**Background**
University and process-development laboratories grow cells and microbes in small batches that run for days. They need a benchtop bioreactor: a stirred culture vessel of the 3 L class with a control cabinet. The vessel is filled, closed, sterilised in an autoclave, run, and then taken apart and washed by hand.

**Goals**
- Batches of 0.8 to 2.2 L in a total volume of at least 2.8 L, visible from outside.
- Measure and correct pH, dissolved oxygen, temperature and level.
- Dose three liquids, each at 10 mL/min or more.
- Send air and CO2 to the culture or the headspace. The front panel must have room for the controls of two more gases.
- Stir at 50 to 1,000 rpm.
- Heat 2.2 L from 20 to 37 °C in 45 minutes; remove 50 W at 37 °C with water at 15 °C.
- The vessel opens without tools. Its drive lifts off by hand with less than 20 N.
- 300 systems a year, at a works cost of 5,500 euro or less.

**Constraints**
- The closed vessel with its probes fits an autoclave chamber 220 mm across and 480 mm high, at 121 °C.
- Cabinet and vessel stand side by side or together within 900 mm of bench width and under a shelf at 800 mm. Cabinet depth with its knobs and rear fittings: 550 mm at most. Cabinet mass: 25 kg at most.
- Customers' electrodes are 12 mm thick and 235 mm long under the collar, with a PG13.5 thread.
- Supplies: gas at 2 bar in 4 mm hose, water at 2 bar in 6 mm hose, 115 V through a C14 inlet.
- Vessel pressure never exceeds 0.6 bar; its transparent wall bears three times that.
- Inside the cabinet, mains terminals sit at least 200 mm above every water joint.
- An emergency stop cuts stirring, dosing, gas and both poles of the heater.
- The cabinet is wiped with 70% ethanol.

## Design

**A vessel shaped by the autoclave**

The chamber decides the proportions. I choose a bore of 130 mm. The straight part holds 13,270 mm² x 223.5 mm = 3.0 L and the dished bottom adds 0.1 L. Flange, studs and nuts bring the headplate to 186 mm, and the exhaust pipe on the condenser tops out at 429 mm.

A 110 mm bore would need about 60 mm more height even for 2.8 L, which puts the condenser at about 490 mm. A 160 mm bore takes the headplate to 216 mm and leaves 2 mm all round in the chamber.

With the motor on, the vessel is 579 mm high, so the motor must come off for sterilising.

**Glass that never meets steel**

The culture has to be seen, so the wall is borosilicate, 4 mm thick. At 1.8 bar its hoop stress is 0.18 x 65 / 4 = 2.9 MPa. The tight curve round the dished bottom sees more, about 1.6 x 0.18 x 136 / (2 x 4) = 4.9 MPa, still under the 7 MPa or so usually allowed. Neither sum covers the flange's root: the wall pulls at about 67 mm radius and the cushion holds at about 75 mm, which bends the glass there. That stress isn't worked out yet.

A red silicone cushion of C section wraps the glass flange, 2 mm thick below and 1 mm above. The headplate comes down on the cushion's lip, which leaves 3.2 mm for a 4 mm O-ring, a squeeze of 20%.

At 0.5 bar the lid is pushed up with 0.05 x π x 74² = 860 N, or 143 N on each of six M6 studs. A knurled nut turned to 500 N mm by hand pulls about 500 / (0.2 x 6) = 417 N. A single clamp band would be quicker, but draws in unevenly from its joint, and the glass flange would feel that.

**Stirring through the lid**

Two six-blade turbines of 45 mm with a power number of about 5 take 2 x 5 x 1,000 x 16.67³ x 0.045⁵ = 8.5 W at 1,000 rpm, which is 0.08 N m. A bought 0.2 N m, 1,250 rpm motor leaves room for seal drag.

A magnetic coupling would have no wearing seal, but costs more than two FKM lip seals; the cost aim settles it. The seals become service parts.

A bearing at the vessel's foot would sit in the culture, so the 8 mm shaft hangs from two ball bearings in a housing on the lid. At the lower turbine its stiffness is 3 x 193,000 x 201 / (217² x 254) = 9.7 N/mm. With about 60 g moving, that gives roughly 64 Hz in air, against 21 Hz at the motor's top speed.

The motor drops four studs into a ring. An acetal fork with pointed prongs turns the shaft's cross pin into its slot, so nobody has to line them up. Motor, flange, sleeve and plugs weigh about 1.65 kg, or 16 N.

**What hangs in the culture**

Round the stirrer's M30 x 1 port, the 316L headplate carries five M18 x 1.5 ports, one G3/4, one M10 and plain holes for pipes and baffles. The customers' electrodes end 42 mm above the bench. A batch of 0.8 L stands at about 89 mm, so it covers the tips of both electrodes, the gas holes and the lower turbine. The level rod can be pushed down to 82 mm, just under that surface; 40 mm shorter, it would stop at 122 mm, which is about 1.2 L. The gas pipe passes the turbine tips with 29 - 3 - 22.5 = 3.5 mm to spare.

A double-walled vessel could heat and cool, but needs dearer glass and a circulator. I use a bought 110 W heating blanket with windows, and a U of 6 x 1 mm tube for cooling water. At 2.2 L about 400 mm of that tube is wet, or 0.0075 m². Removing 50 W over 22 K needs 300 W/m²K, which is plausible in stirred water. At 0.8 L only about 180 mm is wet, and it needs about 670.

**A tower beside the vessel**

Standing the vessel on a 250 mm high cabinet would bring the motor to 829 mm, above the shelf limit. So the cabinet is a tower, 370 wide and 700 high, with the vessel beside it. The touchscreen is at the top and the pumps stand in a slanted bay on the corner nearest the vessel.

Height also separates mains from water. Supply, inlet and relays hang high; valves and water fittings sit at the bottom.

The five large sheets have 1.14 m² of 1.5 mm steel, or 13.4 kg. With panels, castings and bought units the cabinet comes to about 22 kg. Sheet of 2 mm would add 4.5 kg and break the 25 kg limit.

**Liquids and gases**

Three bought peristaltic heads do the dosing; developing our own for 900 heads a year would not pay. With 3.1 mm tube a turn sweeps 7.5 mm² x 122 mm = 0.92 mL, less what the rollers displace. I expect 14 to 18 mL/min at 20 rpm.

Each gas passes a solenoid valve, a rotameter with needle valve and a hand-turned selector. The selector sends it to the sparger or the headspace. Eight solenoid valves could do the same for four gases, at more cost and wiring. All four selectors share one aluminium block with two galleries, each with a 0.5 bar relief valve. Two selectors and two rotameter places stay blanked.

**Processes for 300 a year**

- **Case and panels:** laser-cut steel, bent where needed and powder-coated. One bend radius serves all, and holes keep clear of bends.
- **Hood and pump bay:** cast polyurethane in two-part moulds. An injection tool would be spread over too few pieces. The shapes need draft and an even wall.
- **Fittings, housing and shaft:** turned 316L, with thread reliefs. Both bearing seats are cut in one chucking.
- **Pipes, legs and hoop:** bent, at two diameters of radius or more, then TIG-welded.
- **Vessel:** formed on a glass lathe, annealed, and its flange ground flat.

Screen, pumps, rotameters, valves, supply, relays, motor, blanket and probes are bought.

**Order of building**

1. Weld and coat the case; fit feet, pump bay, gas panel and sockets.
2. Fit valves, supply and relays, then the hood with its screen and stop.
3. Fit the board, wire and plumb it, and close the back.
4. Stretch the cushion over the glass, set both in the stand and wrap the blanket round.
5. Build stirrer, pipes and fittings into the headplate, lower it and tighten the nuts.
6. Add motor and cables.

**Check against the brief**

- **Volume and view:** met, 3.1 L. With everything that dips into it, 2.2 L stands at about 200 mm, 35 mm below the seal screws. The blanket covers the glass from 45 to 221 mm. Its upper window runs from 80 to 210 mm, with the heating wire laid round it, and shows the surface of a 0.8 L batch as well as that of 2.2 L. A window from 98 to 170 mm would show neither.
- **Measuring and correcting:** all four inputs are provided; control quality to be tested. The level rod gets down to 82 mm, just under the surface of 0.8 L. At 2.2 L its upper end stands beside the motor, 32 - 1.5 - 27 = 3.5 mm clear of it; drawn right out, it passes the motor's power socket by only 1 mm.
- **Dosing:** to be tested; 14 mL/min or more expected.
- **Gases:** met for the culture and the headspace. The cabinet has an outlet for each. The three liquids take all three inlet tubes in the lid, so headspace gas has a 6 mm pipe of its own, welded into a bush and ending 14 mm under the headplate. The front panel takes controls for two more gases, but the back and the board have no inlets, valves or drivers for them.
- **Stirring:** the motor reaches 1,250 rpm; steady running at 50 rpm to be tested.
- **Heating:** to be tested. 2.2 x 4,186 x 17 / 110 = 1,420 s, or 24 minutes without losses.
- **Cooling:** to be tested.
- **Opening and drive:** met, six hand nuts and 16 N.
- **Autoclave:** size met, 186 x 439 mm with the level rod drawn up, or 429 mm with it pushed down. Repeated cycles at 121 °C to be tested.
- **Bench:** met, 780 mm wide, 700 mm high, and 470 mm deep over knobs and rear unions.
- **Mass:** met by calculation, about 22 kg.
- **Electrodes and supplies:** met, with 12.4 mm bores under PG13.5 threads, push-in unions for 4 and 6 mm hose, and a C14 inlet. The blanket is a 115 V part, so other mains voltages need another blanket.
- **Pressure:** relief valves open at 0.5 bar; their capacity and the glass at 1.8 bar to be tested. The bending at the glass flange's root must be calculated first, and the flange or its support changed if it exceeds 7 MPa.
- **Mains above water:** met for supply, inlet and relays, about 277 mm even from the heater relay's lower edge. It stays open for the blanket's socket, which sits beside the water couplings. It is a sealed type with potted leads, but the buyer must say whether that will do; otherwise it has to move above 300 mm.
- **Emergency stop:** met for stirring, which is fed through the switch. Pumps, gas valves and the relay that parts both heater poles run on the board's VAUX line. The board's circuit, not drawn yet, must feed that line through the stop too.
- **Ethanol:** paint and coating to be tested.
- **Cost:** not costed; parts and labour have to be priced against the 5,500 euro. Lip seals, bought pump heads, hand selectors and cast covers serve it.

Handling is a weak spot as well. With its motor on, the vessel is top-heavy, so it must be carried with the motor off. Laboratory equipment should also stand firm when tilted by 10 degrees. On three legs the vessel would tip at an estimated 9 degrees empty and 11 filled, so the stand has four. That moves the tipping edge from 0.50 to 0.71 of the leg circle's radius and the empty vessel's angle to about 12 degrees, which a tilt test must confirm.

design.py (build123d, millimetres) builds the pieces and their assembly, and ends with product, the parts list, where each made piece names the folder of its shop programs. Its other words: bodies: what moves as one, the first standing still; joins: how the copies of a body hold; joints: a tree, each at 0 in the pose drawn; stops: copies that meet at the end of a range; followers: pushed along until they touch; order: each copy with the way it comes from, and how far; show: about six seconds of the product at work; pushed: stays until it is moved on; yearly: how many are made in a year; spec: the ratings, loads, sizes and flows of such a product; harnesses: wires and cables with their ends, holds and runs, cut to length; fills: oil, gas, sand, potting or vacuum in a vessel, not drawn. Part 1 of 4:

FILE: design.py
"""Benchtop bioreactor: a control cabinet and a stirred 3 L glass vessel."""
from math import cos, radians, sin, sqrt, tan

from build123d import *


# ---- Cabinet ----
WIDTH, DEPTH, TOP, FLOOR = 370, 380, 700, 15
SHEET, BEND_R, FLANGE = 1.5, 1.5, 20
SEAM, FACET_TOP = 460, 555                  # the hood's lower edge; the tip of its facet
CORNER = 98                                 # the hood's depth, and what the pump bay takes off front and side
FRONT_END, BACK, SHELF = WIDTH - CORNER, DEPTH - SHEET, SEAM - SHEET
HOOD_WALL, DRAFT = 4, 0.5
HOOD_SCREWS = [(60, 474), (240, 474), (60, 684), (310, 684)]
SCREEN, SCREEN_SIZE = (148, 581), (212, 158)
SCREEN_SCREWS = [(SCREEN[0] + x, SCREEN[1] + z) for x in (-127, 127) for z in (-60, 60)]
STOP, LAMP, STOP_TRAVEL = (318, 652), (318, 580), 4
FEET = [(14, 14), (250, 14), (14, 355), (345, 355)]
COVER_SCREWS = [(x, z) for x in (12, WIDTH - 12) for z in (130, 380, 630)]
HAND_HOLE, HAND_HOLE_SIZE, HAND_HOLE_R = (100, 580), (140, 170), 10  # behind the screen
UPSTAND, LINTEL = 115, 640                  # the edges of the back's two fixed strips
MAINS, MAINS_CUT = (70, 674), (28, 48)      # it lies on its side
DATA, DATA_CUT = (168, 62), (20, 48)
NETWORK_Y, USB_Y = 12, (-4, -14)
VALVE_Z = 80
GAS_INLETS = [(70, VALVE_Z), (120, VALVE_Z)]  # air and CO2
WATER_INLETS = [(215, VALVE_Z), (285, 88), (250, 52), (285, 52)]  # reactor in and out, condenser in and out
VALVES = [(x, 285) for x, _ in GAS_INLETS + WATER_INLETS[:1]]  # on the base
PANEL_BOND, COVER_BOND = EARTH_STUDS = [(195, 60), (28, 270)]  # on the base
PANEL_EARTH, COVER_EARTH = (195, 240), (34, 160)
DRAINS = [(330, 180), (330, 260), (290, 340)]  # under the water fittings
STUD_CLEAR = 6                              # passes the flange of an M4 weld stud
SUPPLY_PITCH, RELAY_PITCH, VALVE_PITCH = 112, 48, 36
BASE_STUDS = [(x + s * VALVE_PITCH / 2, y) for x, y in VALVES for s in (-1, 1)]
BOARD, BOARD_SIZE, BOARD_T, STANDOFF = (255, 585), (140, 130), 1.6, 8
BOARD_HOLES = [(x, y) for x in (-64, 0, 64) for y in (-59, 59)]
HEADERS = {                                 # on the board: series, place, nets
    "J1": ("VH", (48, -54), "VIN - GND"), "J2": ("VH", (16, 53), "+24V - - VRUN"), "J3": ("XH", (46, 53), "VSCREEN GND TX RX - LAMP GND"),
    "J4": ("SMA", (-60, 38), "PH REF"), "J5": ("VH", (-50, -54), "VRUN STIR"), "J6": ("XH", (-57, -12), "+5V GND ENC_A ENC_B"),
    "J7": ("XH", (-40, 54), "DO ANODE - PT_IN PT_HIGH PT_LOW PT_OUT"), "J8": ("XH", (-17, -54), "VAUX PUMP1 VAUX PUMP2 VAUX PUMP3"),
    "J9": ("XH", (21, -54), "VAUX AIR VAUX CO2 VAUX WATER VAUX RELAY VAUX GND"), "J10": ("XH", (-10, 53), "PROBE RETURN")}

# ---- Left side (y, z): the mains units hang high on it, far above the water ----
SUPPLY, CUT_OFF, RELAY = (180, 540), (305, 560), (305, 400)
WALL_STUDS = [(y + s * pitch / 2, z) for (y, z), pitch in ((SUPPLY, SUPPLY_PITCH), (CUT_OFF, RELAY_PITCH), (RELAY, RELAY_PITCH)) for s in (-1, 1)]
MAINS_EARTHS = [(250, 682), (140, 672), (345, 480)]  # one each for inlet, supply and blanket

# ---- Right side (y, z) ----
PH, OXYGEN, GROUND_JACK = (207, 640), (252, 640), (252, 655)
TEMP, LEVEL, MOTOR, ENCODER = (207, 581), (252, 581), (207, 498), (252, 498)
POLES = {"Level": 2, "Motor": 3, "Temperature": 4, "Encoder": 6}  # no plug fits another's socket
HANGERS = [(123, 160), (357, 160)]
WATER_PLATE, WATER_PLATE_SIZE = (238, 61), (94, 90)
HEATER, WATER_VALVE = (208, 88), (210, 52)
COUPLINGS = [(237, 90), (267, 90), (237, 52), (267, 52)]
BOSS_H = 12

# ---- Gas panel (x, z) ----
GAS_PANEL, GAS_PANEL_SIZE = (133, 307), (214, 216)
GAS_STUDS = [(GAS_PANEL[0] + x, GAS_PANEL[1] + z) for x in (-100, 100) for z in (-101, 101)]
METER_X, BLANK_X, METER_Z, METER_PORT, METER_DEPTH = (66, 134), (100, 168), 289, 57, 27
SELECTOR_X, SELECTOR_Z, OUTLET_X = (62, 92, 122, 152), 378, (177, 198)
SELECTOR_TURN = (0, 0, 90, 0)
RELIEF = (200, 345)
BLOCK_X, BLOCK_H, BLOCK_T, BLOCK_STUD_X = (50, 210), 40, 25, (77, 137)
SELECTOR_D, SELECTOR_DEPTH, GALLERY, GALLERY_DEPTH = 18, 11, 7.5, 18.5
SEAT_Y, SEAT_D, SEAT_DEPTH, GAS_WAY = 5.3, 5.5, 1.1, 2.5  # two O-ring seats under each selector
PLUG_GROOVE, LEAD_IN = 15.5, 1              # 17% squeeze in a bore of 18 with a chamfered mouth

# ---- Pump bay: x along the slanted wall, y up, z out of it ----
BAY_RECESS, BAY_RIM, BAY_WALL, BAY_LUG = 26, 4, 5, 12
BAY_HALF = (CORNER - BAY_RIM - BAY_RECESS) / sqrt(2)
BAY_SCREWS = [(-17, -12), (17, -12)]
BAY_SHIM = 0.8                              # the bay slides in with this play under the shelf
BAY_TOP = SHELF - BAY_SHIM
PUMP_Z, PUMP_PLATE, PUMP_STUD = (361, 233.5, 106), (87, 105), 46
TRACK_X, TRACK_H, TRACK_T, TRACK_FLOOR, TRACK_R = (-32, 42), 56, 34, 4, 22.5
COVER_TOP, COVER_WALL, COVER_LEAN, COVER_OPEN = 48, 2, 5, 76.5  # the head's left side leans in; the cover opens as far as the bay's rim
HINGE_X, HINGE_Z, EAR_R, EAR_X = -28, 8, 3, -12
ROLLER_D, ROLLER_AT, ROLLER_Z = 7, (16.5, 135), (16, 33)  # leaves 2.5 at the track: 0.8 of two 1.6 walls
ARM_PIVOT, ARM_T, ROTOR_TURNS = (13.5, 50), 4, (16, 22, 69)
HUB_D, HUB_W, BAR_W, BAR_TOP = 25, 12, 4.5, 43  # the rotor is turned by its bar to load a tube
CLIP_X, CLIP_Y, CLIP_W, CLIP_T, CLIP_TOP, CLIP_PIN_Z = 33.5, 19.5, 10, 5, 41, 14
CLIP_GAP, CLIP_SWING = 3, 14                # the jaws close to 3 and open to 8: tubes of 0.8 to 4.8 bore
GEARMOTOR_PITCH, PUMP_SHAFT_D, PUMP_SHAFT_FLAT, PUMP_SHAFT_TOP = 31, 5.98, 2.5, 20
HEAD_SCREWS = [(-22, 25), (22, -25)]        # from behind the plate

# ---- Vessel: radius and angle about its own axis ----
VESSEL = (687, 65)
PLATE_Z, PLATE_D, PLATE_RIM, PLATE_T = 268, 186, 6, 10
BORE, GLASS_WALL, GLASS_BOTTOM, GLASS_TOP, GLASS_FLANGE = 130, 4, 14, 261, 154
RING_Z, RING_T, CUSHION_T = 245, 6, 2
SEAL_BORE, SEAL_CORD, SEAL_GROOVE = 135, 4, (5.6, 2.2)  # 20% squeeze when the plate meets the cushion's lip
SEAL_R = (SEAL_BORE + 2 + SEAL_GROOVE[0]) / 2  # the ring is stretched onto the groove's inner wall
PORT_CORD, PORT_RECESS = 1.5, 1.2           # 20% squeeze
STUD_R, STUD_ANGLES = 85, range(5, 360, 60)
LEG_R, LEG_D, LEG_ANGLES, HOOP_Z, HOOP_WIRE = 84, 8, (20, 110, 200, 290), 46, 4
HOOP_R = LEG_R - (LEG_D + HOOP_WIRE) / 2
TRIPLE, SEPTUM, PH_PORT, CONDENSER, SAMPLE = LARGE_PORTS = [(53, a) for a in (9, 69, 189, 249, 309)]  # M18 x 1.5
OXYGEN_PORT, G34, PG135 = (48, 126), (26.44, 1.814), (20.4, 1.41)  # G3/4 port and PG13.5 probe thread
M30, M10 = (30, 1), (10, 1)                 # the stirrer's port and the level probe's
SPARGER, WELL = (29, 154), (30, 92)         # behind the stirrer
LOOP_R, LOOP_ANGLES, PIPE_TOP = 54, (39, 155), 34  # the two ends of the cooling loop
OVERLAY, OVERLAY_DIP = (51, 276), 24        # gas for the headspace
PIPE_PORTS = [SPARGER, WELL] + [(LOOP_R, a) for a in LOOP_ANGLES] + [OVERLAY]
LEVEL_PORT, LEVEL_D, LEVEL_DIP = (32, 196), 3, 50
GLAND_HEX, GLAND_TOP, GLAND_SLEEVE, GLAND_SLEEVE_TOP = 13, 7, 6, 26  # a low nut, and the thin sleeve that screws into it
GLAND_THREAD, GLAND_SEAT, GLAND_CORD, GLAND_POCKET = (8, 1), 1, 2, (6.2, 2.5)  # 20% squeeze on the level probe
BLIND_PORTS = [(30, 268), (30, 347)]
SMALL_PORTS = [(48, 339), (48, 99), (48, 219), (36, 52)]  # three baffles and a blind one
PIPE_D, PIPE_WALL, COLLAR_T, HOLDER_H = 6, 1, 4.5, 20
BAFFLE_T = 3
PROBE_LENGTH = 235                          # under the collar; the tips dip 22 into 0.5 L
SPARGER_Z, SPARGER_HOLES, WELL_Z = 42, (21, 25, 29, 33, 37), (47, 288)  # both are covered by 0.5 L
INLET_D, INLET_WALL, INLET_R, INLET_ANGLES = 3, 0.8, 4.2, (90, 210, 330)
JACKET_Z, CORE_Z, STUB_Z, LEFT = (27, 120), (22, 137), (36, 113), 220  # LEFT: where stubs and plugs point
SOCKET_H, SOCKET_SCREW_Z = 16, 11.5         # the condenser's holder
BLANKET_Z, BLANKET_T, BLANKET_GAP = (45, 221), 2.5, 344

# Spanner flats: across, from the shoulder, to the piece's end
STOPPER_FLATS, SMALL_FLATS = [(across, -PLATE_T - 1.5, -PLATE_T - COLLAR_T) for across in (13, 10)]
TRIPLE_FLATS, SEPTUM_FLATS, SOCKET_FLATS, GLAND_FLATS = (24, 1, 5), (22, 2, 17.5), (24, 5, SOCKET_H), (5, GLAND_SLEEVE_TOP - 5, GLAND_SLEEVE_TOP)

# Bent rod and tube: a number is a straight, (angle, radius) a bend
LEG_PATH = [220, (5, 16), 27]
SPARGER_PATH = [246, (90, 14), 30]
LOOP_LEG, LOOP_BEND = 248, 18
LOOP_PATH = [LOOP_LEG, (90, LOOP_BEND), round(2 * LOOP_R * sin(radians(LOOP_ANGLES[1] - LOOP_ANGLES[0]) / 2) - 2 * LOOP_BEND, 1), (90, LOOP_BEND), LOOP_LEG]
SAMPLE_PATH = [246, (90, 12), 12]
ELBOW_PATH = [18, (90, 12), 16]
INLET_PATH = [24, (20, 10), 20]
LEVEL_PATH = [212, (70, 6), 6]

# ---- Stirrer ----
NOSE_Z, HOUSING_TOP, BEARING_Z, COVER_T = 240, 324, (280, 317), 2
SHAFT_D, SHAFT_Z, PIN_Z, TURBINE_Z = 8, (58, 353), 348, (66, 130)
SHAFT_FIT = SHAFT_D + 0.005                 # k5 in the bearings
SHAFT_RUN = SHAFT_D - 0.03                  # below them, so that bearing and turbines slide over the seal track
TURBINE_D, DISC_D, BLADE = 45, 34, (11, 9)
PILLAR_R, PILLAR_ANGLES, COUPLING_Z = 17, (60, 150, 240, 330), (380, 400)
PEG_R, PEG_ANGLES = 18.5, (15, 105, 195, 285)
SEAL_SCREWS = [(11, a) for a in (0, 120, 240)]
SLEEVE_Z, FORK_Z, FORK_SLOT, SLEEVE_SCREW_Z, SHAFT_TURN = (333, 404), (333, 363), (3.8, 19), (341, 394), 304
FORK_BORE, FORK_TIP, FORK_POINT = 17, 0.6, 60  # the land and the angle of the prongs' points
SEAL_SEAT, PRELOAD_GAP = NOSE_Z + 14.6, 1
FLANGE_Z, MOTOR_Z, CAP_Z, MOTOR_TOP, ENCODER_Z, POWER_Z = 406, 419, 514, 579, 569, 505

CUT = Mode.SUBTRACT
UP, DOWN, EAST, WEST, NORTH, SOUTH = (0, 0, 1), (0, 0, -1), (1, 0, 0), (-1, 0, 0), (0, 1, 0), (0, -1, 0)
BAY_OUT, BAY_IN = (sqrt(0.5), -sqrt(0.5), 0), (-sqrt(0.5), sqrt(0.5), 0)


# ---- Places ----
def polar(r, angle):
    return r * cos(radians(angle)), r * sin(radians(angle))


def front(x=0, z=0, out=0):
    return Location(Plane((x, -out, z), EAST, SOUTH))


def side(y, z, out=0):
    return Location(Plane((WIDTH + out, y, z), NORTH, EAST))


def left_side(y, z, x=SHEET):
    """Inside the left wall."""
    return side(y, z, x - WIDTH)


def rear(x, z, y=BACK):
    return Location(Plane((x, y, z), WEST, NORTH))


def bay(z=0):
    middle = (CORNER - BAY_RIM + BAY_RECESS) / 2
    return Location(Plane((WIDTH - middle, middle, z), (1, 1, 0), BAY_OUT))


def axis(z=0, angle=0):
    return Pos(*VESSEL, z) * Rot(0, 0, angle)


def port(r, angle, up=0, turn=None):
    """On the headplate, with x outward unless it is turned."""
    return axis(PLATE_Z + up) * Pos(*polar(r, angle)) * Rot(0, 0, angle if turn is None else turn)


def radial(r, z=0):
    return Pos(r, 0, z) * Rot(0, 90, 0)


def point(place, x=0, y=0, z=0):
    return tuple(round(c, 3) for c in (place * Pos(x, y, z)).position)


FLIP = Rot(180, 0, 0)


# ---- Features ----
def rod(d, z0, z1, at=((0, 0),), mode=Mode.ADD):
    with Locations(*[(x, y, (z0 + z1) / 2) for x, y in at]):
        Cylinder(d / 2, abs(z1 - z0), mode=mode)


def block(xs, ys, zs, mode=Mode.ADD):
    with Locations(tuple(sum(span) / 2 for span in (xs, ys, zs))):
        Box(*[abs(b - a) for a, b in (xs, ys, zs)], mode=mode)


def turned(*profile, mode=Mode.ADD):
    """Revolves (diameter, z) corners, closed along the axis."""
    with BuildSketch(Plane.XZ, mode=Mode.PRIVATE) as half:
        Polygon((0, profile[0][1]), *[(d / 2, z) for d, z in profile], (0, profile[-1][1]), align=None)
    revolve(half.sketch, Axis.Z, mode=mode)


def prism(plane, corners, depth, mode=Mode.ADD):
    with BuildSketch(plane, mode=Mode.PRIVATE) as outline:
        Polygon(*corners, align=None)
    extrude(outline.sketch, depth, dir=plane.z_dir, mode=mode)


def pad(plane, at, size, r, depth, mode=Mode.ADD, taper=0):
    """A rectangle with round corners, extruded."""
    with BuildSketch(plane, mode=Mode.PRIVATE) as outline, Locations(at):
        RectangleRounded(*size, r)
    extrude(outline.sketch, depth, taper=taper, mode=mode)


def pierce(plane, d, at, depth=SHEET):
    with BuildSketch(plane, mode=Mode.PRIVATE) as holes, Locations(*at):
        Circle(d / 2)
    extrude(holes.sketch, depth, both=True, mode=CUT)


def hexagon(flats, z0, z1, mode=Mode.ADD):
    with BuildSketch(Plane.XY.offset(z0), mode=Mode.PRIVATE) as outline:
        RegularPolygon(flats / 2, 6, major_radius=False)
    extrude(outline.sketch, z1 - z0, mode=mode)


def spanner_flats(across, z0, z1):
    for s in (-1, 1):
        block((-across, across), (s * across / 2, s * across), (z0, z1), CUT)


def folded(plane, path, depth):
    """Sheet with square bends; the metal lies to the left of the path."""
    path = [Vector(p) for p in path]
    left = [Vector(UP).cross(b - a).normalized() * SHEET for a, b in zip(path, path[1:])]
    other = [p + a + b for p, a, b in zip(path, [Vector()] + left, left + [Vector()])]
    with BuildSketch(plane, mode=Mode.PRIVATE) as strip:
        Polygon(*path, *other[::-1], align=None)
        for k in range(1, len(path) - 1):
            outer, inner = (path[k], other[k]) if left[k - 1].cross(left[k]).Z > 0 else (other[k], path[k])
            fillet(strip.vertices().sort_by_distance(inner)[0], BEND_R)
            fillet(strip.vertices().sort_by_distance(outer)[0], BEND_R + SHEET)
    extrude(strip.sketch, depth, dir=plane.z_dir)


def bent(path, d, wall=0):
    """Rod or tube that starts up the z axis and bends toward x."""
    with BuildLine(mode=Mode.PRIVATE) as line:
        at, heading = Vector(), 90
        for move in path:
            if isinstance(move, tuple):
                angle, radius = move
                centre = at + Vector(polar(radius, heading - 90))
                CenterArc(centre, radius, heading + 90, -angle)
                at, heading = centre + Vector(polar(radius, heading + 90 - angle)), heading - angle
            else:
                PolarLine(at, move, heading)
                at += Vector(polar(move, heading))
    with BuildSketch(mode=Mode.PRIVATE) as section:
        Circle(d / 2)
        if wall:
            Circle(d / 2 - wall, mode=CUT)
    sweep(section.sketch, Plane.XZ * line.wire())


def hole(at, along, d, depth, **more):
    """A drilled hole; more: tap, tap_depth, ream or countersink."""
    return dict(at=at, along=along, d=d, depth=depth, **more)


def drilled(holes):
    base = (Align.CENTER, Align.CENTER, Align.MIN)
    for h in holes:
        with Locations(Plane(h["at"], z_dir=h["along"])):
            Cylinder(h.get("ream", h["d"]) / 2, h["depth"], align=base, mode=CUT)
            if "tap" in h:
                Cylinder(h["tap"] / 2, h["tap_depth"], align=base, mode=CUT)
            if "countersink" in h:
                Cone(h["countersink"] / 2, 0, h["countersink"] / 2, align=base, mode=CUT)


# ---- Case ----
ZONE = BEND_R + SHEET                       # how far a bend reaches from its corner


def make_base():
    notch = BAY_RECESS + BAY_WALL * sqrt(2) - BAY_RIM - SHEET + 0.5
    x, y, right = FRONT_END - SHEET, CORNER + SHEET, WIDTH - SHEET
    with BuildPart() as base:
        folded(Plane.YZ.offset(SHEET), [(SHEET, FLOOR), (BACK, FLOOR), (BACK, UPSTAND)], WIDTH - 2 * SHEET)
        under = Plane.XY.offset(FLOOR)
        prism(under, [(x - 2 - SHEET, 0), (WIDTH, 0), (WIDTH, y + 2 + SHEET), (right - 2, y), (WIDTH - notch, y), (x, notch), (x, SHEET + 2)], SHEET, CUT)
        prism(under, [(0, 0), (5, 0), (0, 5)], SHEET, CUT)
        for xs in ((0, FLANGE), (WIDTH - FLANGE, WIDTH)):
            block(xs, (BACK - ZONE - 1, DEPTH), (0, UPSTAND), CUT)
        pierce(under, 6.6, FEET + DRAINS)
        pierce(under, 4, BASE_STUDS + EARTH_STUDS + [point(bay(), x, 0, z)[:2] for x, z in BAY_SCREWS])
        pierce(Plane.XZ.offset(-BACK), 10.4, GAS_INLETS)
        pierce(Plane.XZ.offset(-BACK), 14.4, WATER_INLETS)
        pad(Plane.XZ.offset(-BACK), DATA, DATA_CUT, 1, SHEET, CUT)
    return base.part


def make_left_wall():
    """The left side and the pale front, in one."""
    with BuildPart() as wall:
        folded(Plane.XY.offset(FLOOR), [(FLANGE, BACK), (0, BACK), (0, 0), (FRONT_END, 0), (FRONT_END, FLANGE)], TOP - FLOOR)
        block((0, WIDTH), (0, CORNER), (SHELF, TOP), CUT)
        pad(Plane.XZ, GAS_PANEL, (182, 190), 5, -SHEET, CUT)
        pierce(Plane.XZ, STUD_CLEAR, GAS_STUDS)
        pierce(Plane.YZ, 4, WALL_STUDS + MAINS_EARTHS)
        pierce(Plane.XZ.offset(-BACK), 5.4, COVER_SCREWS[:3])
    return wall.part


def make_right_wall():
    with BuildPart() as wall:
        folded(Plane.XY.offset(FLOOR), [(WIDTH - FLANGE, CORNER), (WIDTH, CORNER), (WIDTH, BACK), (WIDTH - FLANGE, BACK)], TOP - FLOOR)
        face = Plane.YZ.offset(WIDTH)
        pierce(face, 16.4, [TEMP, LEVEL, MOTOR, ENCODER, HEATER])
        pierce(face, 10.4, [PH, OXYGEN, WATER_VALVE] + COUPLINGS)
        pierce(face, 6.6, HANGERS)
        pierce(face, 4.4, [GROUND_JACK])
        pierce(Plane.XZ.offset(-BACK), 5.4, COVER_SCREWS[3:])
    return wall.part


def make_roof():
    """Roof, the bulkhead behind the hood and the shelf under it."""
    inner = WIDTH - FLANGE
    with BuildPart() as roof:
        folded(Plane.YZ.offset(SHEET), [(BACK, LINTEL), (BACK, TOP), (CORNER, TOP), (CORNER, SEAM), (0, SEAM)], WIDTH - 2 * SHEET)
        for xs in ((0, FLANGE), (inner, WIDTH)):
            block(xs, (BACK - ZONE - 1, DEPTH), (SEAM, TOP), CUT)
        block((inner, WIDTH), (CORNER - ZONE, CORNER + ZONE + 1), (SHELF, TOP), CUT)
        prism(Plane.XY.offset(SHELF), [(FRONT_END, 0), (WIDTH, 0), (WIDTH, CORNER), (WIDTH - 6, CORNER), (WIDTH - 6, CORNER - 6)], SHEET, CUT)
        pad(Plane.XZ.offset(-BACK), MAINS, MAINS_CUT[::-1], 1, SHEET, CUT)
        bulkhead = Plane.XZ.offset(-CORNER)
        pad(bulkhead, HAND_HOLE, HAND_HOLE_SIZE, HAND_HOLE_R, -SHEET, CUT)
        pierce(bulkhead, 4.2, HOOD_SCREWS + [(BOARD[0] + x, BOARD[1] + z) for x, z in BOARD_HOLES])
        pierce(Plane.XY.offset(SHELF), 4.2, [point(bay(), x, 0, z)[:2] for x, z in BAY_SCREWS])
    return roof.part


def make_back_cover():
    low, high = UPSTAND - 12, LINTEL + 12
    with BuildPart() as cover:
        pad(Plane.XY, (WIDTH / 2, (low + high) / 2), (WIDTH - 4, high - low), 3, SHEET)
        pierce(Plane.XY, 5, COVER_SCREWS)
        pierce(Plane.XY, 4, [COVER_EARTH])
        with BuildSketch(), Locations((WIDTH / 2, 190), (WIDTH / 2, 590)), GridLocations(20, 0, 14, 1):
            SlotOverall(60, 4, rotation=90)
        extrude(amount=SHEET, mode=CUT)
    return cover.part


HOOD_HOLES = [hole((x, z, -CORNER), UP, 2.8, 14) for x, z in HOOD_SCREWS] + [hole((x, z, -18), UP, 2.8, 13) for x, z in SCREEN_SCREWS]


def make_hood(holes=HOOD_HOLES):
    middle, size = (WIDTH / 2, (SEAM + TOP) / 2), (WIDTH, TOP - SEAM)
    facet = Vector(1 / CORNER, -1 / (FACET_TOP - SEAM), 1 / CORNER)

    def form(inset, r):
        with BuildPart(mode=Mode.PRIVATE) as solid:
            with BuildSketch(Plane.XY.offset(-CORNER)), Locations(middle):
                Rectangle(size[0] - 2 * inset, size[1] - 2 * inset)
            extrude(amount=CORNER - inset, taper=DRAFT)
            split(bisect_by=Plane((FRONT_END + 5, SEAM, 0), z_dir=facet).offset(-inset), keep=Keep.BOTTOM)
            fillet([e for e in solid.edges() if e.center().Z > 1 - CORNER], r)
        return solid.part

    with BuildPart() as hood:
        add(form(0, 3))
        add(form(HOOD_WALL, 1), mode=CUT)
        for x, z in HOOD_SCREWS:  # screw ribs
            block((x - 5, x + 5), (SEAM + 2, z + 5) if z < middle[1] else (z - 5, TOP - 2), (-CORNER, -2))
        rod(10, -18, -2, SCREEN_SCREWS)
        prism(Plane.YZ, [(SEAM, -CORNER), (SEAM + BEND_R, -CORNER), (SEAM, BEND_R - CORNER)], WIDTH, CUT)  # clears the shelf's bend
        pad(Plane.XY, SCREEN, SCREEN_SIZE, 2, -HOOD_WALL, CUT)
        pierce(Plane.XY, 16.4, [STOP], HOOD_WALL)
        pierce(Plane.XY, 8.4, [LAMP], HOOD_WALL)
        drilled(holes)
    return hood.part


BAY_HOLES = [hole((x, y, z), way, 2.8, BAY_LUG + 2) for y, way in ((FLOOR + SHEET, NORTH), (BAY_TOP, SOUTH)) for x, z in BAY_SCREWS]


def make_pump_bay(holes=BAY_HOLES):
    reach, rim = BAY_RECESS / sqrt(2), BAY_RIM / sqrt(2)
    half = [(BAY_HALF, 0), (BAY_HALF + reach, reach), (BAY_HALF + reach + rim, reach - rim), (BAY_HALF + 2 * rim - BAY_WALL, -BAY_WALL)]
    with BuildPart() as wall:
        with BuildSketch(Plane.XZ.offset(-FLOOR)) as plan:
            Polygon(*[(-x, z) for x, z in half], *half[::-1], align=None)
            fillet(plan.vertices().group_by(Axis.Y)[-1] + plan.vertices().group_by(Axis.Y)[1], 3)
        extrude(amount=BAY_TOP - FLOOR, dir=NORTH)
        for y in (FLOOR + SHEET, BAY_TOP - BAY_LUG):  # screw lugs
            block((-24, 24), (y, y + BAY_LUG), (-18, -BAY_WALL))
        for y in PUMP_Z:
            pad(Plane.XY, (0, y), (PUMP_PLATE[0] + 1.2, PUMP_PLATE[1] + 1.2), 4.6, -SHEET, CUT)
            pad(Plane.XY, (0, y), (78, 76), 6, -BAY_WALL, CUT)
            pierce(Plane.XY, STUD_CLEAR, [(0, y - PUMP_STUD), (0, y + PUMP_STUD)], BAY_WALL)
        drilled(holes)
    return wall.part


def make_water_plate():
    with BuildPart() as plate:
        pad(Plane.XY, WATER_PLATE, WATER_PLATE_SIZE, 2, SHEET)
        pierce(Plane.XY, 16.4, [HEATER])
        pierce(Plane.XY, 10.4, [WATER_VALVE] + COUPLINGS)
    return plate.part


def boss(d, bore):
    with BuildPart() as disc:
        rod(d, 0, BOSS_H)
        fillet(disc.edges().sort_by(Axis.Z)[-1], 4)
        rod(bore, 0, BOSS_H, mode=CUT)
    return disc.part


def make_ph_boss():
    return boss(36, 10.2)


def make_hanger_bobbin():
    return boss(28, 6.2)


def make_hanger_stud():
    with BuildPart() as stud:
        turned((4.6, -9), (6, -8.3), (6, BOSS_H), (20, BOSS_H), (20, BOSS_H + 4), (18, BOSS_H + 5))
    return stud.part


# ---- Pumps: a bought head and its gearmotor on each plate ----
GEARMOTOR_SCREWS = [(0, s * GEARMOTOR_PITCH / 2) for s in (-1, 1)]
ARM_Z = ROLLER_Z[0] - ARM_T, ROLLER_Z[1] + ARM_T
ARM_PINS = [polar(r, a + turn) for r, a in (ROLLER_AT, ARM_PIVOT) for turn in (0, 180)]
HINGE_HOLES, CLIP_HOLES = [[hole((x, s * TRACK_H / 2, z), (0, -s, 0), 3, 6) for s in (1, -1)] for x, z in ((HINGE_X, HINGE_Z), (CLIP_X, CLIP_PIN_Z))]


def make_pump_plate():
    with BuildPart() as plate:
        pad(Plane.XY, (0, 0), PUMP_PLATE, 4, -SHEET)
        pierce(Plane.XY, 12.4, [(0, 0)])
        pierce(Plane.XY, 3.4, GEARMOTOR_SCREWS + HEAD_SCREWS)
    return plate.part


def head_form(z0, z1, inset=0, mode=Mode.ADD):
    """A slice of the outside that track and cover share."""
    left, right, top, half = TRACK_X[0] + inset, TRACK_X[1] - inset, COVER_TOP - inset, TRACK_H / 2 - inset
    with BuildPart(mode=Mode.PRIVATE) as form:
        prism(Plane.XZ.offset(-half), [(left, 0), (right, 0), (right, top), (left + top * tan(radians(COVER_LEAN)), top)], 2 * half)
        fillet([e for e in form.edges() if e.center().Z > 1], 1.5 - inset / 2)
        block(TRACK_X, (-TRACK_H, TRACK_H), (z0, z1), Mode.INTERSECT)
    add(form.part, mode=mode)


def make_pump_track():
    mouth, side = CLIP_Y + CLIP_T / 2 + CLIP_GAP, TRACK_H / 2 - COVER_WALL - 0.1
    heel = HINGE_Z - EAR_R - 0.3
    with BuildPart() as track:
        head_form(0, TRACK_T)
        rod(2 * TRACK_R, TRACK_FLOOR, TRACK_T, mode=CUT)
        block((0, TRACK_X[1]), (-TRACK_R, TRACK_R), (TRACK_FLOOR, TRACK_T), CUT)
        block((CLIP_X - CLIP_W / 2 - 1, TRACK_X[1]), (-mouth, mouth), (TRACK_FLOOR, TRACK_T), CUT)
        for y in (side, -side - 3):  # the cover's ears lie flush
            prism(Plane.XZ.offset(y), [(TRACK_X[0], heel), (HINGE_X + 2.2, heel), (EAR_X + 0.5, TRACK_T), (TRACK_X[0], TRACK_T)], 3, CUT)
        with Locations(*[(CLIP_X, s * CLIP_Y, TRACK_FLOOR) for s in (-1, 1)]):
            Cylinder(CLIP_T / 2 + 0.05, CLIP_W + 0.1, rotation=(0, 90, 0), mode=CUT)
        rod(PUMP_SHAFT_D + 0.1, 0, TRACK_FLOOR, mode=CUT)  # a plain bearing takes the rollers' load off the gearbox
        rod(6.5, 0, 3, GEARMOTOR_SCREWS, CUT)
        rod(3, 0, 7, HEAD_SCREWS, CUT)
        drilled(HINGE_HOLES + CLIP_HOLES)
    return track.part


def make_pump_cover():
    with BuildPart() as cover:
        head_form(TRACK_T, COVER_TOP)
        head_form(TRACK_T, COVER_TOP, COVER_WALL, CUT)
        with BuildSketch(Plane.XZ.offset(-TRACK_H / 2), Plane.XZ.offset(TRACK_H / 2 - COVER_WALL)):
            with Locations((HINGE_X, HINGE_Z)):
                Circle(EAR_R)
                Polygon((-EAR_R, 0), polar(EAR_R, -25), (EAR_X - HINGE_X, TRACK_T - HINGE_Z), (0.5, TRACK_T - HINGE_Z), align=None)
        extrude(amount=COVER_WALL, dir=SOUTH)
        drilled(HINGE_HOLES)
    return cover.part


def make_pump_rotor():
    pivot, roller = polar(*ARM_PIVOT), polar(*ROLLER_AT)
    with BuildSketch() as arm:
        SlotCenterPoint((Vector(pivot) + Vector(roller)) / 2, roller, 7)
        with Locations(roller):
            Circle(4.5)
        with Locations((-4, 16)):  # this finger keeps the tube in the track
            SlotOverall(11, 4, rotation=90)
    with BuildPart() as rotor:
        for width, top in ((HUB_W, ARM_Z[1]), (BAR_W, BAR_TOP)):
            block((-HUB_D, HUB_D), (-width / 2, width / 2), (TRACK_FLOOR + 0.5, top))
        rod(HUB_D, 0, BAR_TOP, mode=Mode.INTERSECT)
        for s in (-1, 1):
            block((s * pivot[0] - 2.5, s * pivot[0] + 2.5), (0, s * (pivot[1] + 2)), ROLLER_Z)
        with BuildSketch(Plane.XY.offset(ARM_Z[0]), Plane.XY.offset(ROLLER_Z[1])), PolarLocations(0, 2):
            add(arm.sketch)
        extrude(amount=ARM_T)
        rod(2.5, *ARM_Z, ARM_PINS, CUT)
        add(make_gearmotor_shaft(PUMP_SHAFT_D - 0.04), mode=CUT)
    return rotor.part


def make_tube_clip():
    """A lever that its own spring presses against the tube, or against its stop pin."""
    with BuildPart() as clip:
        block((-CLIP_W / 2, CLIP_W / 2), (-CLIP_T / 2, CLIP_T / 2), (0, CLIP_TOP - TRACK_FLOOR))
        fillet(clip.edges().filter_by(Axis.X).group_by(Axis.Z)[-1], 1)
        Cylinder(CLIP_T / 2, CLIP_W, rotation=(0, 90, 0))
    return clip.part


# ---- Gas ----
def make_gas_panel():
    with BuildPart() as panel:
        pad(Plane.XY, GAS_PANEL, GAS_PANEL_SIZE, 5, SHEET)
        pierce(Plane.XY, 12, [(x, SELECTOR_Z) for x in SELECTOR_X])
        pierce(Plane.XY, 8.4, [(x, SELECTOR_Z) for x in OUTLET_X])
        pierce(Plane.XY, 10.4, [RELIEF] + [(x, METER_Z + s * METER_PORT) for x in METER_X + BLANK_X for s in (-1, 1)])
    return panel.part


# The upper gallery leads to the sparger outlet, the lower to the overlay outlet
GALLERIES = [hole((x, s * GALLERY, -GALLERY_DEPTH), way, 6.8, 81, tap=8, tap_depth=10.5) for x, way in zip(BLOCK_X, (EAST, WEST)) for s in (-1, 1)]
CROSS_WAYS = [hole((x, s * BLOCK_H / 2, -GALLERY_DEPTH), (0, -s, 0), 4.2, BLOCK_H / 2, tap=5, tap_depth=7) for x, s in zip(OUTLET_X, (-1, 1))]
SEATS = [(x, s * SEAT_Y) for x in SELECTOR_X for s in (-1, 1)]
BLOCK_HOLES = [
    *GALLERIES, *CROSS_WAYS,
    *[hole((x, 0, 0), DOWN, 6.8, 14, tap=8, tap_depth=12.5) for x in OUTLET_X], *[hole((x, 0, 0), DOWN, 3.3, GALLERY_DEPTH + 4) for x in OUTLET_X],
    *[hole((x, 0, -BLOCK_T), UP, 4.2, 9, tap=5, tap_depth=7) for x in SELECTOR_X], *[hole((x, 0, -BLOCK_T), UP, GAS_WAY, 16) for x in SELECTOR_X],
    *[hole((*p, 0), DOWN, GAS_WAY, GALLERY_DEPTH) for p in SEATS], *[hole((x, 0, 0), DOWN, 4.5, BLOCK_T + 2, countersink=7.5) for x in BLOCK_STUD_X]]


def make_selector_block():
    with BuildPart() as body:
        block(BLOCK_X, (-BLOCK_H / 2, BLOCK_H / 2), (-BLOCK_T, 0))
        rod(SELECTOR_D, -SELECTOR_DEPTH, 0, [(x, 0) for x in SELECTOR_X], CUT)
        with Locations(*[(x, 0, -LEAD_IN / 2) for x in SELECTOR_X]):
            Cone(SELECTOR_D / 2, SELECTOR_D / 2 + LEAD_IN * tan(radians(30)), LEAD_IN, mode=CUT)
        rod(SEAT_D, -SELECTOR_DEPTH - SEAT_DEPTH, 0, SEATS, CUT)
        drilled(BLOCK_HOLES)
    return body.part


SELECTOR_TOP, SELECTOR_SLOT = 3, 1.5
SELECTOR_HOLES = [hole((0, SELECTOR_D / 2, -7), SOUTH, GAS_WAY, SELECTOR_D / 2), hole((0, SEAT_Y, -SELECTOR_DEPTH), UP, GAS_WAY, 4, countersink=3.1),
                  hole((2.3, 3.3, SELECTOR_TOP), DOWN, 1.5, 0.5)]  # the dimple marks the open side


def selector_blank():
    """Gas enters at the middle of its end face and leaves over one seat; the face shuts the other, or both."""
    d, end = SELECTOR_D - 0.08, 0.05 - SELECTOR_DEPTH
    with BuildPart() as plug:
        turned((d - 1, end), (d, end + 0.5), (d, -4), (PLUG_GROOVE, -4), (PLUG_GROOVE, -2), (d, -2), (d, -0.05), (11.5, -0.05),
               (11.5, SELECTOR_TOP - 0.5), (10.5, SELECTOR_TOP))
        rod(3, end, -5.5, mode=CUT)
    return plug.part


def make_selector():
    with BuildPart() as plug:
        add(selector_blank())
        block((-SELECTOR_SLOT / 2, SELECTOR_SLOT / 2), (-7, 7), (SELECTOR_TOP - SELECTOR_SLOT, SELECTOR_TOP), CUT)
        drilled(SELECTOR_HOLES)
    return plug.part


def make_gas_outlet():
    with BuildPart() as outlet:  # barb for hose of 4.8 mm bore
        turned((6.4, -12), (8, -11.2), (8, -2), (6.2, -2), (6.2, 0), (11, 0), (11, 9), (6.2, 9), (6.2, 11), (8, 11), (8, 19.7), (6.4, 20.5),
               (4.8, 20.5), (4.8, 23.5), (5.6, 23.5), (5.6, 24), (4.4, 27))
        rod(3.3, -12, 27, mode=CUT)
    return outlet.part


def make_outlet_collar():
    with BuildPart() as collar:
        turned((13, 9), (13, 19.5), (11, 20.5))
        rod(8, 9, 21, mode=CUT)
    return collar.part


# ---- Vessel and stand ----
def make_vessel(top=GLASS_TOP):
    outer, under = BORE / 2 + GLASS_WALL, RING_Z + RING_T + CUSHION_T

    def dished(inset, mode):
        r, crown, z = outer - inset, 140 - inset, GLASS_BOTTOM + inset
        corner = (r, z + crown - sqrt(crown ** 2 - r ** 2))
        with BuildSketch(Plane.XZ, mode=Mode.PRIVATE) as half:
            with BuildLine():
                RadiusArc((0, z), corner, -crown)
                Polyline(corner, (r, top), (0, top), (0, z))
            make_face()
            fillet(half.vertices().sort_by_distance((*corner, 0))[0], 16 - inset)
        revolve(half.sketch, Axis.Z, mode=mode)

    with BuildPart() as glass:
        dished(0, Mode.ADD)
        rod(GLASS_FLANGE, under, top)
        fillet(glass.edges().filter_by(GeomType.CIRCLE).filter_by_position(Axis.Z, under - 0.1, under + 0.1).sort_by(SortBy.RADIUS)[0], 3.5)
        dished(GLASS_WALL, CUT)
    return glass.part


def make_cushion():
    """Stretched over the glass flange: steel meets the glass on neither side."""
    lip, top = GLASS_TOP - RING_Z - RING_T, PLATE_Z - PLATE_RIM - RING_Z - RING_T
    with BuildPart() as cushion:
        rod(GLASS_FLANGE + 5, 0, top)
        turned((145, 0), (145, CUSHION_T), (GLASS_FLANGE, CUSHION_T), (GLASS_FLANGE, lip), (149, lip), (149, top), mode=CUT)
    return cushion.part


STUDS = [polar(STUD_R, a) for a in STUD_ANGLES]
RING_HOLES = [hole((*p, RING_T), DOWN, 5, RING_T + 4, tap=6, tap_depth=RING_T + 2) for p in STUDS]


def make_stand_ring(holes=RING_HOLES):
    with BuildPart() as ring:
        rod(PLATE_D, 0, RING_T)
        rod(145, 0, RING_T, mode=CUT)
        rod(LEG_D + 0.3, 0, RING_T, [polar(LEG_R, a) for a in LEG_ANGLES], CUT)
        drilled(holes)
    return ring.part


def make_leg():
    with BuildPart() as leg:
        bent(LEG_PATH, LEG_D)
    return leg.part


def make_hoop():
    with BuildPart() as hoop:
        Torus(HOOP_R, HOOP_WIRE / 2)
    return hoop.part


# (thread, pitch, places), sealed from above; (stem, places), sealed from below
THREADED_PORTS = [(*G34, [polar(*OXYGEN_PORT)]), (18, 1.5, [polar(*p) for p in LARGE_PORTS]), (*M10, [polar(*LEVEL_PORT)])]
PLAIN_PORTS = [(10, [polar(*p) for p in PIPE_PORTS + BLIND_PORTS]), (6, [polar(*p) for p in SMALL_PORTS])]
CONTACT_HOLES, CONTACT_DEPTH = [polar(80, a) for a in (140, 150)], 4  # for the level probe's 2 mm return plug
RECESS_OVER, STEM_PLAY, STUD_HOLE = 4, 0.2, 6.6


def headplate_blank():
    with BuildPart() as plate:
        turned((BORE - 3, -PLATE_T), (BORE - 2, 0.5 - PLATE_T), (BORE - 2, -PLATE_RIM), (PLATE_D - 1, -PLATE_RIM), (PLATE_D, 0.5 - PLATE_RIM), (PLATE_D, -0.5), (PLATE_D - 1, 0))
        rod(M30[0], -PLATE_T, 0, mode=CUT)
        rod(M30[0] + RECESS_OVER, -PORT_RECESS, 0, mode=CUT)
    return plate.part


def make_headplate():
    with BuildPart() as plate:
        add(headplate_blank())
        with BuildSketch(Plane.XY.offset(-PLATE_RIM)):
            Circle(SEAL_R + SEAL_GROOVE[0] / 2)
            Circle(SEAL_R - SEAL_GROOVE[0] / 2, mode=CUT)
        extrude(amount=SEAL_GROOVE[1], mode=CUT)
        rod(STUD_HOLE, -PLATE_T, 0, STUDS, CUT)
        rod(2, -CONTACT_DEPTH, 0, CONTACT_HOLES, CUT)
        for d, _, places in THREADED_PORTS:
            rod(d, -PLATE_T, 0, places, CUT)
            rod(d + RECESS_OVER, -PORT_RECESS, 0, places, CUT)
        for d, places in PLAIN_PORTS:
            rod(d + STEM_PLAY, -PLATE_T, 0, places, CUT)
            rod(d + RECESS_OVER, -PLATE_T, PORT_RECESS - PLATE_T, places, CUT)
    return plate.part


def make_knurled_nut():
    with BuildPart() as nut:
        turned((13, 0), (14, 0.5), (14, 11.5), (13, 12))
        turned((6.6, 0), (6.6, 5), (6, 5), (6, 12), mode=CUT)
    return nut.part


# ---- Stirrer ----
PILLARS, PEGS = [polar(PILLAR_R, a) for a in PILLAR_ANGLES], [polar(PEG_R, a) for a in PEG_ANGLES]
PILLAR_Z = HOUSING_TOP + COVER_T
HOUSING_HOLES = [hole((*p, HOUSING_TOP), DOWN, 3.3, 8, tap=4, tap_depth=6.5) for p in PILLARS] + \
    [hole((*polar(*p), NOSE_Z), UP, 2.05, 7.5, tap=2.5, tap_depth=5.5) for p in SEAL_SCREWS]
COUPLING_HOLES = [hole((*p, COUPLING_Z[1]), DOWN, d, 22) for d, places in ((4.3, PILLARS), (5.2, PEGS)) for p in places]
FLANGE_HOLES = [hole((*p, FLANGE_Z), UP, 3.3, 10, tap=4, tap_depth=8.5) for p in PEGS] + [hole((*p, FLANGE_Z), UP, 4.3, 15, countersink=9) for p in PILLARS]
SHAFT_HOLES = [hole((0, SHAFT_D / 2, PIN_Z), SOUTH, 3, SHAFT_D + 2)]
TURBINE_HOLES = [hole((8, 0, 7), WEST, 3.3, 8, tap=4, tap_depth=6)]
SLEEVE_HOLES = [hole((12.5, 0, z), WEST, 3.3, 12.5, tap=4, tap_depth=10.5) for z in SLEEVE_SCREW_Z]
FORK_HOLES = [hole((FORK_BORE / 2, 0, SLEEVE_SCREW_Z[0]), WEST, 4.1, 2)]  # the set screw stands in it and drives the fork
CLIP_Z = (BEARING_Z[1] - 0.7, HOUSING_TOP)


def make_bearing_housing():
    under, floor = PLATE_Z - PLATE_T, BEARING_Z[0] - PRELOAD_GAP
    with BuildPart() as housing:
        turned((27, NOSE_Z), (28, NOSE_Z + 0.5), (28, under - 1), (M30[0], under), (M30[0], PLATE_Z - 2), (28.4, PLATE_Z - 2), (28.4, PLATE_Z), (38, PLATE_Z),
               (38, HOUSING_TOP - 10), (42, HOUSING_TOP - 10), (42, HOUSING_TOP - 0.5), (41, HOUSING_TOP))
        turned((16.6, NOSE_Z), (16, NOSE_Z + 1), (16, SEAL_SEAT), (13.5, SEAL_SEAT), (13.5, floor), (22, floor),
               (22, HOUSING_TOP - 0.8), (22.6, HOUSING_TOP), mode=CUT)  # seats of two DIN 3760 lip seals and two 608 bearings
        drilled(HOUSING_HOLES)
    return housing.part


def make_bearing_spacer():
    """The stop of the lower bearing's inner ring; its outer ring floats on the preload washer."""
    with BuildPart() as spacer:
        rod(12, BEARING_Z[0] + 7, CLIP_Z[0])
        rod(SHAFT_D + 0.1, *BEARING_Z, mode=CUT)
    return spacer.part


def make_upper_cover():
    with BuildPart() as cover:
        rod(42, 0, COVER_T)
        rod(15, 0, COVER_T, mode=CUT)
        rod(4.3, 0, COVER_T, PILLARS, CUT)
    return cover.part


def make_lower_cover():
    with BuildPart() as cover:
        rod(28, -COVER_T, 0)
        rod(10, -COVER_T, 0, mode=CUT)
        rod(2.8, -COVER_T, 0, [polar(*p) for p in SEAL_SCREWS], CUT)
    return cover.part


def make_pillar():
    top = COUPLING_Z[0] - PILLAR_Z
    with BuildPart() as pillar:
        turned((3, -7), (4, -6.5), (4, -1.5), (3, -1.5), (3, 0), (7.5, 0), (7.5, top))
        drilled([hole((0, 0, top), DOWN, 3.3, 10, tap=4, tap_depth=7)])
    return pillar.part


def make_coupling_ring():
    low, high = COUPLING_Z
    with BuildPart() as ring:
        turned((46, low), (48, low + 1), (48, high - 0.5), (47, high))
        rod(26, low, high, mode=CUT)
        drilled(COUPLING_HOLES)
    return ring.part


def make_shaft(d=SHAFT_FIT, run=SHAFT_RUN):
    (low, high), tip = SHAFT_Z, 6.5
    with BuildPart() as shaft:
        turned((tip, low), (run, low + run - tip), (run, BEARING_Z[0] - 2), (d, BEARING_Z[0] - 1), (d, high - d + tip), (tip, high))
        for z in (CLIP_Z[0] - 0.05, CLIP_Z[1]):  # grooves for DIN 6799 clips
            rod(d, z, z + 0.75, mode=CUT)
            rod(6, z, z + 0.75)
        drilled(SHAFT_HOLES)
    return shaft.part


def make_turbine_hub():
    with BuildPart() as hub:
        turned((DISC_D, -SHEET / 2), (DISC_D, SHEET / 2), (16, SHEET / 2), (16, 10.5), (15, 11))
        rod(SHAFT_D, -1, 11, mode=CUT)
        drilled(TURBINE_HOLES)
    return hub.part


def make_turbine_blade():
    with BuildPart() as blade:
        pad(Plane.XY.offset(-SHEET / 2), ((TURBINE_D - BLADE[0]) / 2, 0), BLADE, 0.5, SHEET)
        block((0, DISC_D / 2), (-0.85, 0.85), (-1, 1), CUT)
    return blade.part


def make_motor_flange():
    with BuildPart() as flange:
        turned((53, FLANGE_Z), (54, FLANGE_Z + 0.5), (54, MOTOR_Z))
        rod(22, FLANGE_Z, MOTOR_Z, mode=CUT)
        drilled(FLANGE_HOLES)
    return flange.part

def make_motor_stud():
    gap = FLANGE_Z - COUPLING_Z[1]
    with BuildPart() as stud:
        turned((3, -18), (5, -16), (5, 0), (8, 0), (8, gap), (3, gap), (3, gap + 1.5), (4, gap + 1.5), (4, gap + 7), (3, gap + 7.5))
    return stud.part


def make_coupling_sleeve():
    low, high = SLEEVE_Z
    with BuildPart() as sleeve:
        turned((23, low), (25, low + 1), (25, high - 0.5), (24, high))
        turned((FORK_BORE + 2, low), (FORK_BORE, low + 1), (FORK_BORE, FORK_Z[1]), (8, FORK_Z[1]), (8, high), mode=CUT)
        drilled(SLEEVE_HOLES)
    return sleeve.part


def fork_blank():
    return tube(FORK_BORE - 0.1, 4.2, FORK_Z)


def make_fork():
    """Its pointed prongs turn the cross pin into the slot as the motor is lowered."""
    low, high = FORK_Z
    ramp = (FORK_BORE - FORK_TIP) / 2 / tan(radians(FORK_POINT / 2))
    with BuildPart() as fork:
        add(fork_blank())
        block((-FORK_SLOT[0] / 2, FORK_SLOT[0] / 2), (-10, 10), (low, low + FORK_SLOT[1]), CUT)
        for s in (-0.5, 0.5):
            prism(Plane.YZ.offset(-10), [(s * FORK_TIP, low), (s * FORK_BORE, low), (s * FORK_BORE, low + ramp)], 20, CUT)
        drilled(FORK_HOLES)
    return fork.part


# ---- Headplate fittings: z = 0 is the plate's top ----
def spigot(d=18, pitch=1.5):
    """The corners of a port thread with its chamfer and relief."""
    root = round(d - 1.4 * pitch, 1)
    return [(root, -PLATE_T), (d, 1 - PLATE_T), (d, -3), (root, -3), (root, 0)]


def stopper(d, top, flats, bore=0):
    """Goes in from below; a nut draws its collar against the O-ring."""
    low, tip = -PLATE_T - COLLAR_T, d - 1.6
    with BuildPart() as stem:
        turned((d + 6, low), (d + 6, -PLATE_T), (d, -PLATE_T), (d, top - 3), (tip, top - 2.2), (tip, top - 0.4), (tip - 0.8, top))
        spanner_flats(*flats)
        if bore:
            turned((bore, low), (bore, -PLATE_T + 2), (bore + 0.5, -PLATE_T + 2), (bore + 0.5, top), mode=CUT)  # a pipe is welded in at the collar
    return stem.part


def make_blind_stopper():
    return stopper(10, 12, STOPPER_FLATS)


def make_small_stopper():
    return stopper(6, 9, SMALL_FLATS)


def make_port_bush():
    return stopper(10, 12, STOPPER_FLATS, PIPE_D + 0.1)


def gland_blank():
    (pocket, depth), (thread, pitch) = GLAND_POCKET, GLAND_THREAD
    with BuildPart() as gland:
        turned(*spigot(*M10), (15, 0), (15, GLAND_TOP - 0.6), (GLAND_HEX - 0.4, GLAND_TOP))
        turned((4.2, -PLATE_T), (4.2, GLAND_SEAT - depth), (pocket, GLAND_SEAT - depth), (pocket, GLAND_SEAT), (thread - pitch, GLAND_SEAT),
               (thread - pitch, GLAND_SEAT + 1.5), (thread, GLAND_SEAT + 1.5), (thread, GLAND_TOP), mode=CUT)
    return gland.part


def make_level_gland():
    """An O-ring in its pocket seals and grips the probe."""
    with BuildPart() as gland:
        add(gland_blank())
        with BuildSketch(Plane.XY.offset(GLAND_SEAT)):
            Circle(GLAND_HEX)
            RegularPolygon(GLAND_HEX / 2, 6, major_radius=False, mode=CUT)
        extrude(amount=GLAND_TOP, mode=CUT)
    return gland.part


def make_gland_cap():
    """It seats over the O-ring's pocket, and its sleeve guides the probe."""
    with BuildPart() as cap:
        turned((6.8, GLAND_SEAT), (6.8, GLAND_SEAT + 1.6), (GLAND_THREAD[0], GLAND_SEAT + 2.2), (GLAND_THREAD[0], GLAND_TOP), (GLAND_SLEEVE, GLAND_TOP + 1),
               (GLAND_SLEEVE, GLAND_SLEEVE_TOP))
        rod(LEVEL_D + 0.1, GLAND_SEAT, GLAND_SLEEVE_TOP, mode=CUT)
        spanner_flats(*GLAND_FLATS)
    return cap.part


def make_baffle():
    with BuildPart() as baffle:
        with BuildSketch(Plane.XY.offset(-BAFFLE_T / 2)) as outline:
            Polygon((-5, 0), (-5, -30), (0, -60), (0, -205), (14, -205), (14, -24), (5, -6), (5, 0), align=None)
            fillet(outline.vertices().group_by(Axis.Y)[0], 3)
        extrude(amount=BAFFLE_T)
    return baffle.part


def tube(d, wall, span):
    with BuildPart() as length:
        rod(d, *span)
        rod(d - 2 * wall, *span, mode=CUT)
    return length.part


SPARGER_DROP = SPARGER_PATH[0] + SPARGER_PATH[1][1]
GAS_HOLES = [hole((x, 0, SPARGER_DROP + PIPE_D / 2), DOWN, 1, 2.5) for x in SPARGER_HOLES]


def make_sparger():
    with BuildPart() as pipe:
        bent(SPARGER_PATH, PIPE_D, PIPE_WALL)
        drilled(GAS_HOLES)
    return pipe.part


def make_cooling_loop():
    """The reactor's two water hoses go on its ends."""
    with BuildPart() as pipe:
        bent(LOOP_PATH, PIPE_D, PIPE_WALL)
    return pipe.part


def make_thermowell():
    return tube(PIPE_D, PIPE_WALL, WELL_Z)


def make_overlay_pipe():
    """Leads gas to the headspace; its hose goes on the upper end."""
    return tube(PIPE_D, PIPE_WALL, (-OVERLAY_DIP, PIPE_TOP))


def make_pipe_end():
    with BuildPart() as end:
        turned((4, -3), (PIPE_D, -2), (PIPE_D, 0), (3.75, 0), (3.75, 4))
    return end.part


def make_sample_nipple():
    with BuildPart() as nipple:
        turned(*spigot(), (29, 0), (29, 5.5), (28, 6))
        rod(PIPE_D + 0.1, -PLATE_T, 6, mode=CUT)
    return nipple.part


def make_sample_pipe():
    with BuildPart() as pipe:
        bent(SAMPLE_PATH, PIPE_D, PIPE_WALL)
    return pipe.part


TRIPLE_HOLES = [hole((*polar(INLET_R, a), 5), DOWN, INLET_D + 0.1, PLATE_T + 7) for a in INLET_ANGLES]


def make_triple_inlet():
    with BuildPart() as inlet:
        turned(*spigot(), (27, 0), (27, 4.5), (26, 5))
        spanner_flats(*TRIPLE_FLATS)
        drilled(TRIPLE_HOLES)
    return inlet.part


def make_inlet_tube():
    with BuildPart() as pipe:
        bent(INLET_PATH, INLET_D, INLET_WALL)
    return pipe.part


def union_cap(height, opening):
    with BuildPart() as cap:
        turned((26, 0), (27, 0.5), (27, height - 1), (25, height))
        turned((22, 0), (22, height - 4), (21, height - 4), (21, height - 2), (opening, height - 2), (opening, height), mode=CUT)
    return cap.part


SEPTUM_Z, SEPTUM_T, SEPTUM_CAP_Z = 15, 3, 9.5


def make_septum_holder():
    with BuildPart() as holder:
        turned(*spigot(), (25, 0), (25, 8), (20.4, 8), (20.4, 10), (22, 10), (22, 14.4), (20.4, 15.2), (20.4, 17.5))
        turned((12, -PLATE_T), (12, SEPTUM_Z), (18, SEPTUM_Z), (18, 17.5), mode=CUT)
        spanner_flats(*SEPTUM_FLATS)
    return holder.part


def make_septum():
    with BuildPart() as disc:
        rod(17.5, 0, SEPTUM_T)
    return disc.part


def make_septum_cap():
    return union_cap(10, 13)


PROBE_SEAT = HOLDER_H - 13


def probe_holder(d, thread):
    with BuildPart() as holder:  # takes an electrode 12 with its PG13.5 screw
        turned(*spigot(*thread), (d, 0), (d, HOLDER_H - 0.5), (d - 1, HOLDER_H))
        turned((12.4, -PLATE_T), (12.4, PROBE_SEAT), (19, PROBE_SEAT), (19, PROBE_SEAT + 3), (PG135[0], PROBE_SEAT + 3), (PG135[0], HOLDER_H), mode=CUT)
    return holder.part


def make_ph_holder():
    return probe_holder(25, (18, 1.5))


def make_oxygen_holder():
    return probe_holder(33, G34)


JACKET, CORE = (25, 1.5), (16, 1)           # tubes: outside, wall
CORE_LEAD_IN = (15, 1.5)                    # its mouth opens at 18 degrees for the ferrule's O-ring, ISO 3601-2
CONDENSER_CAP_Z = CORE_Z[1] - 13
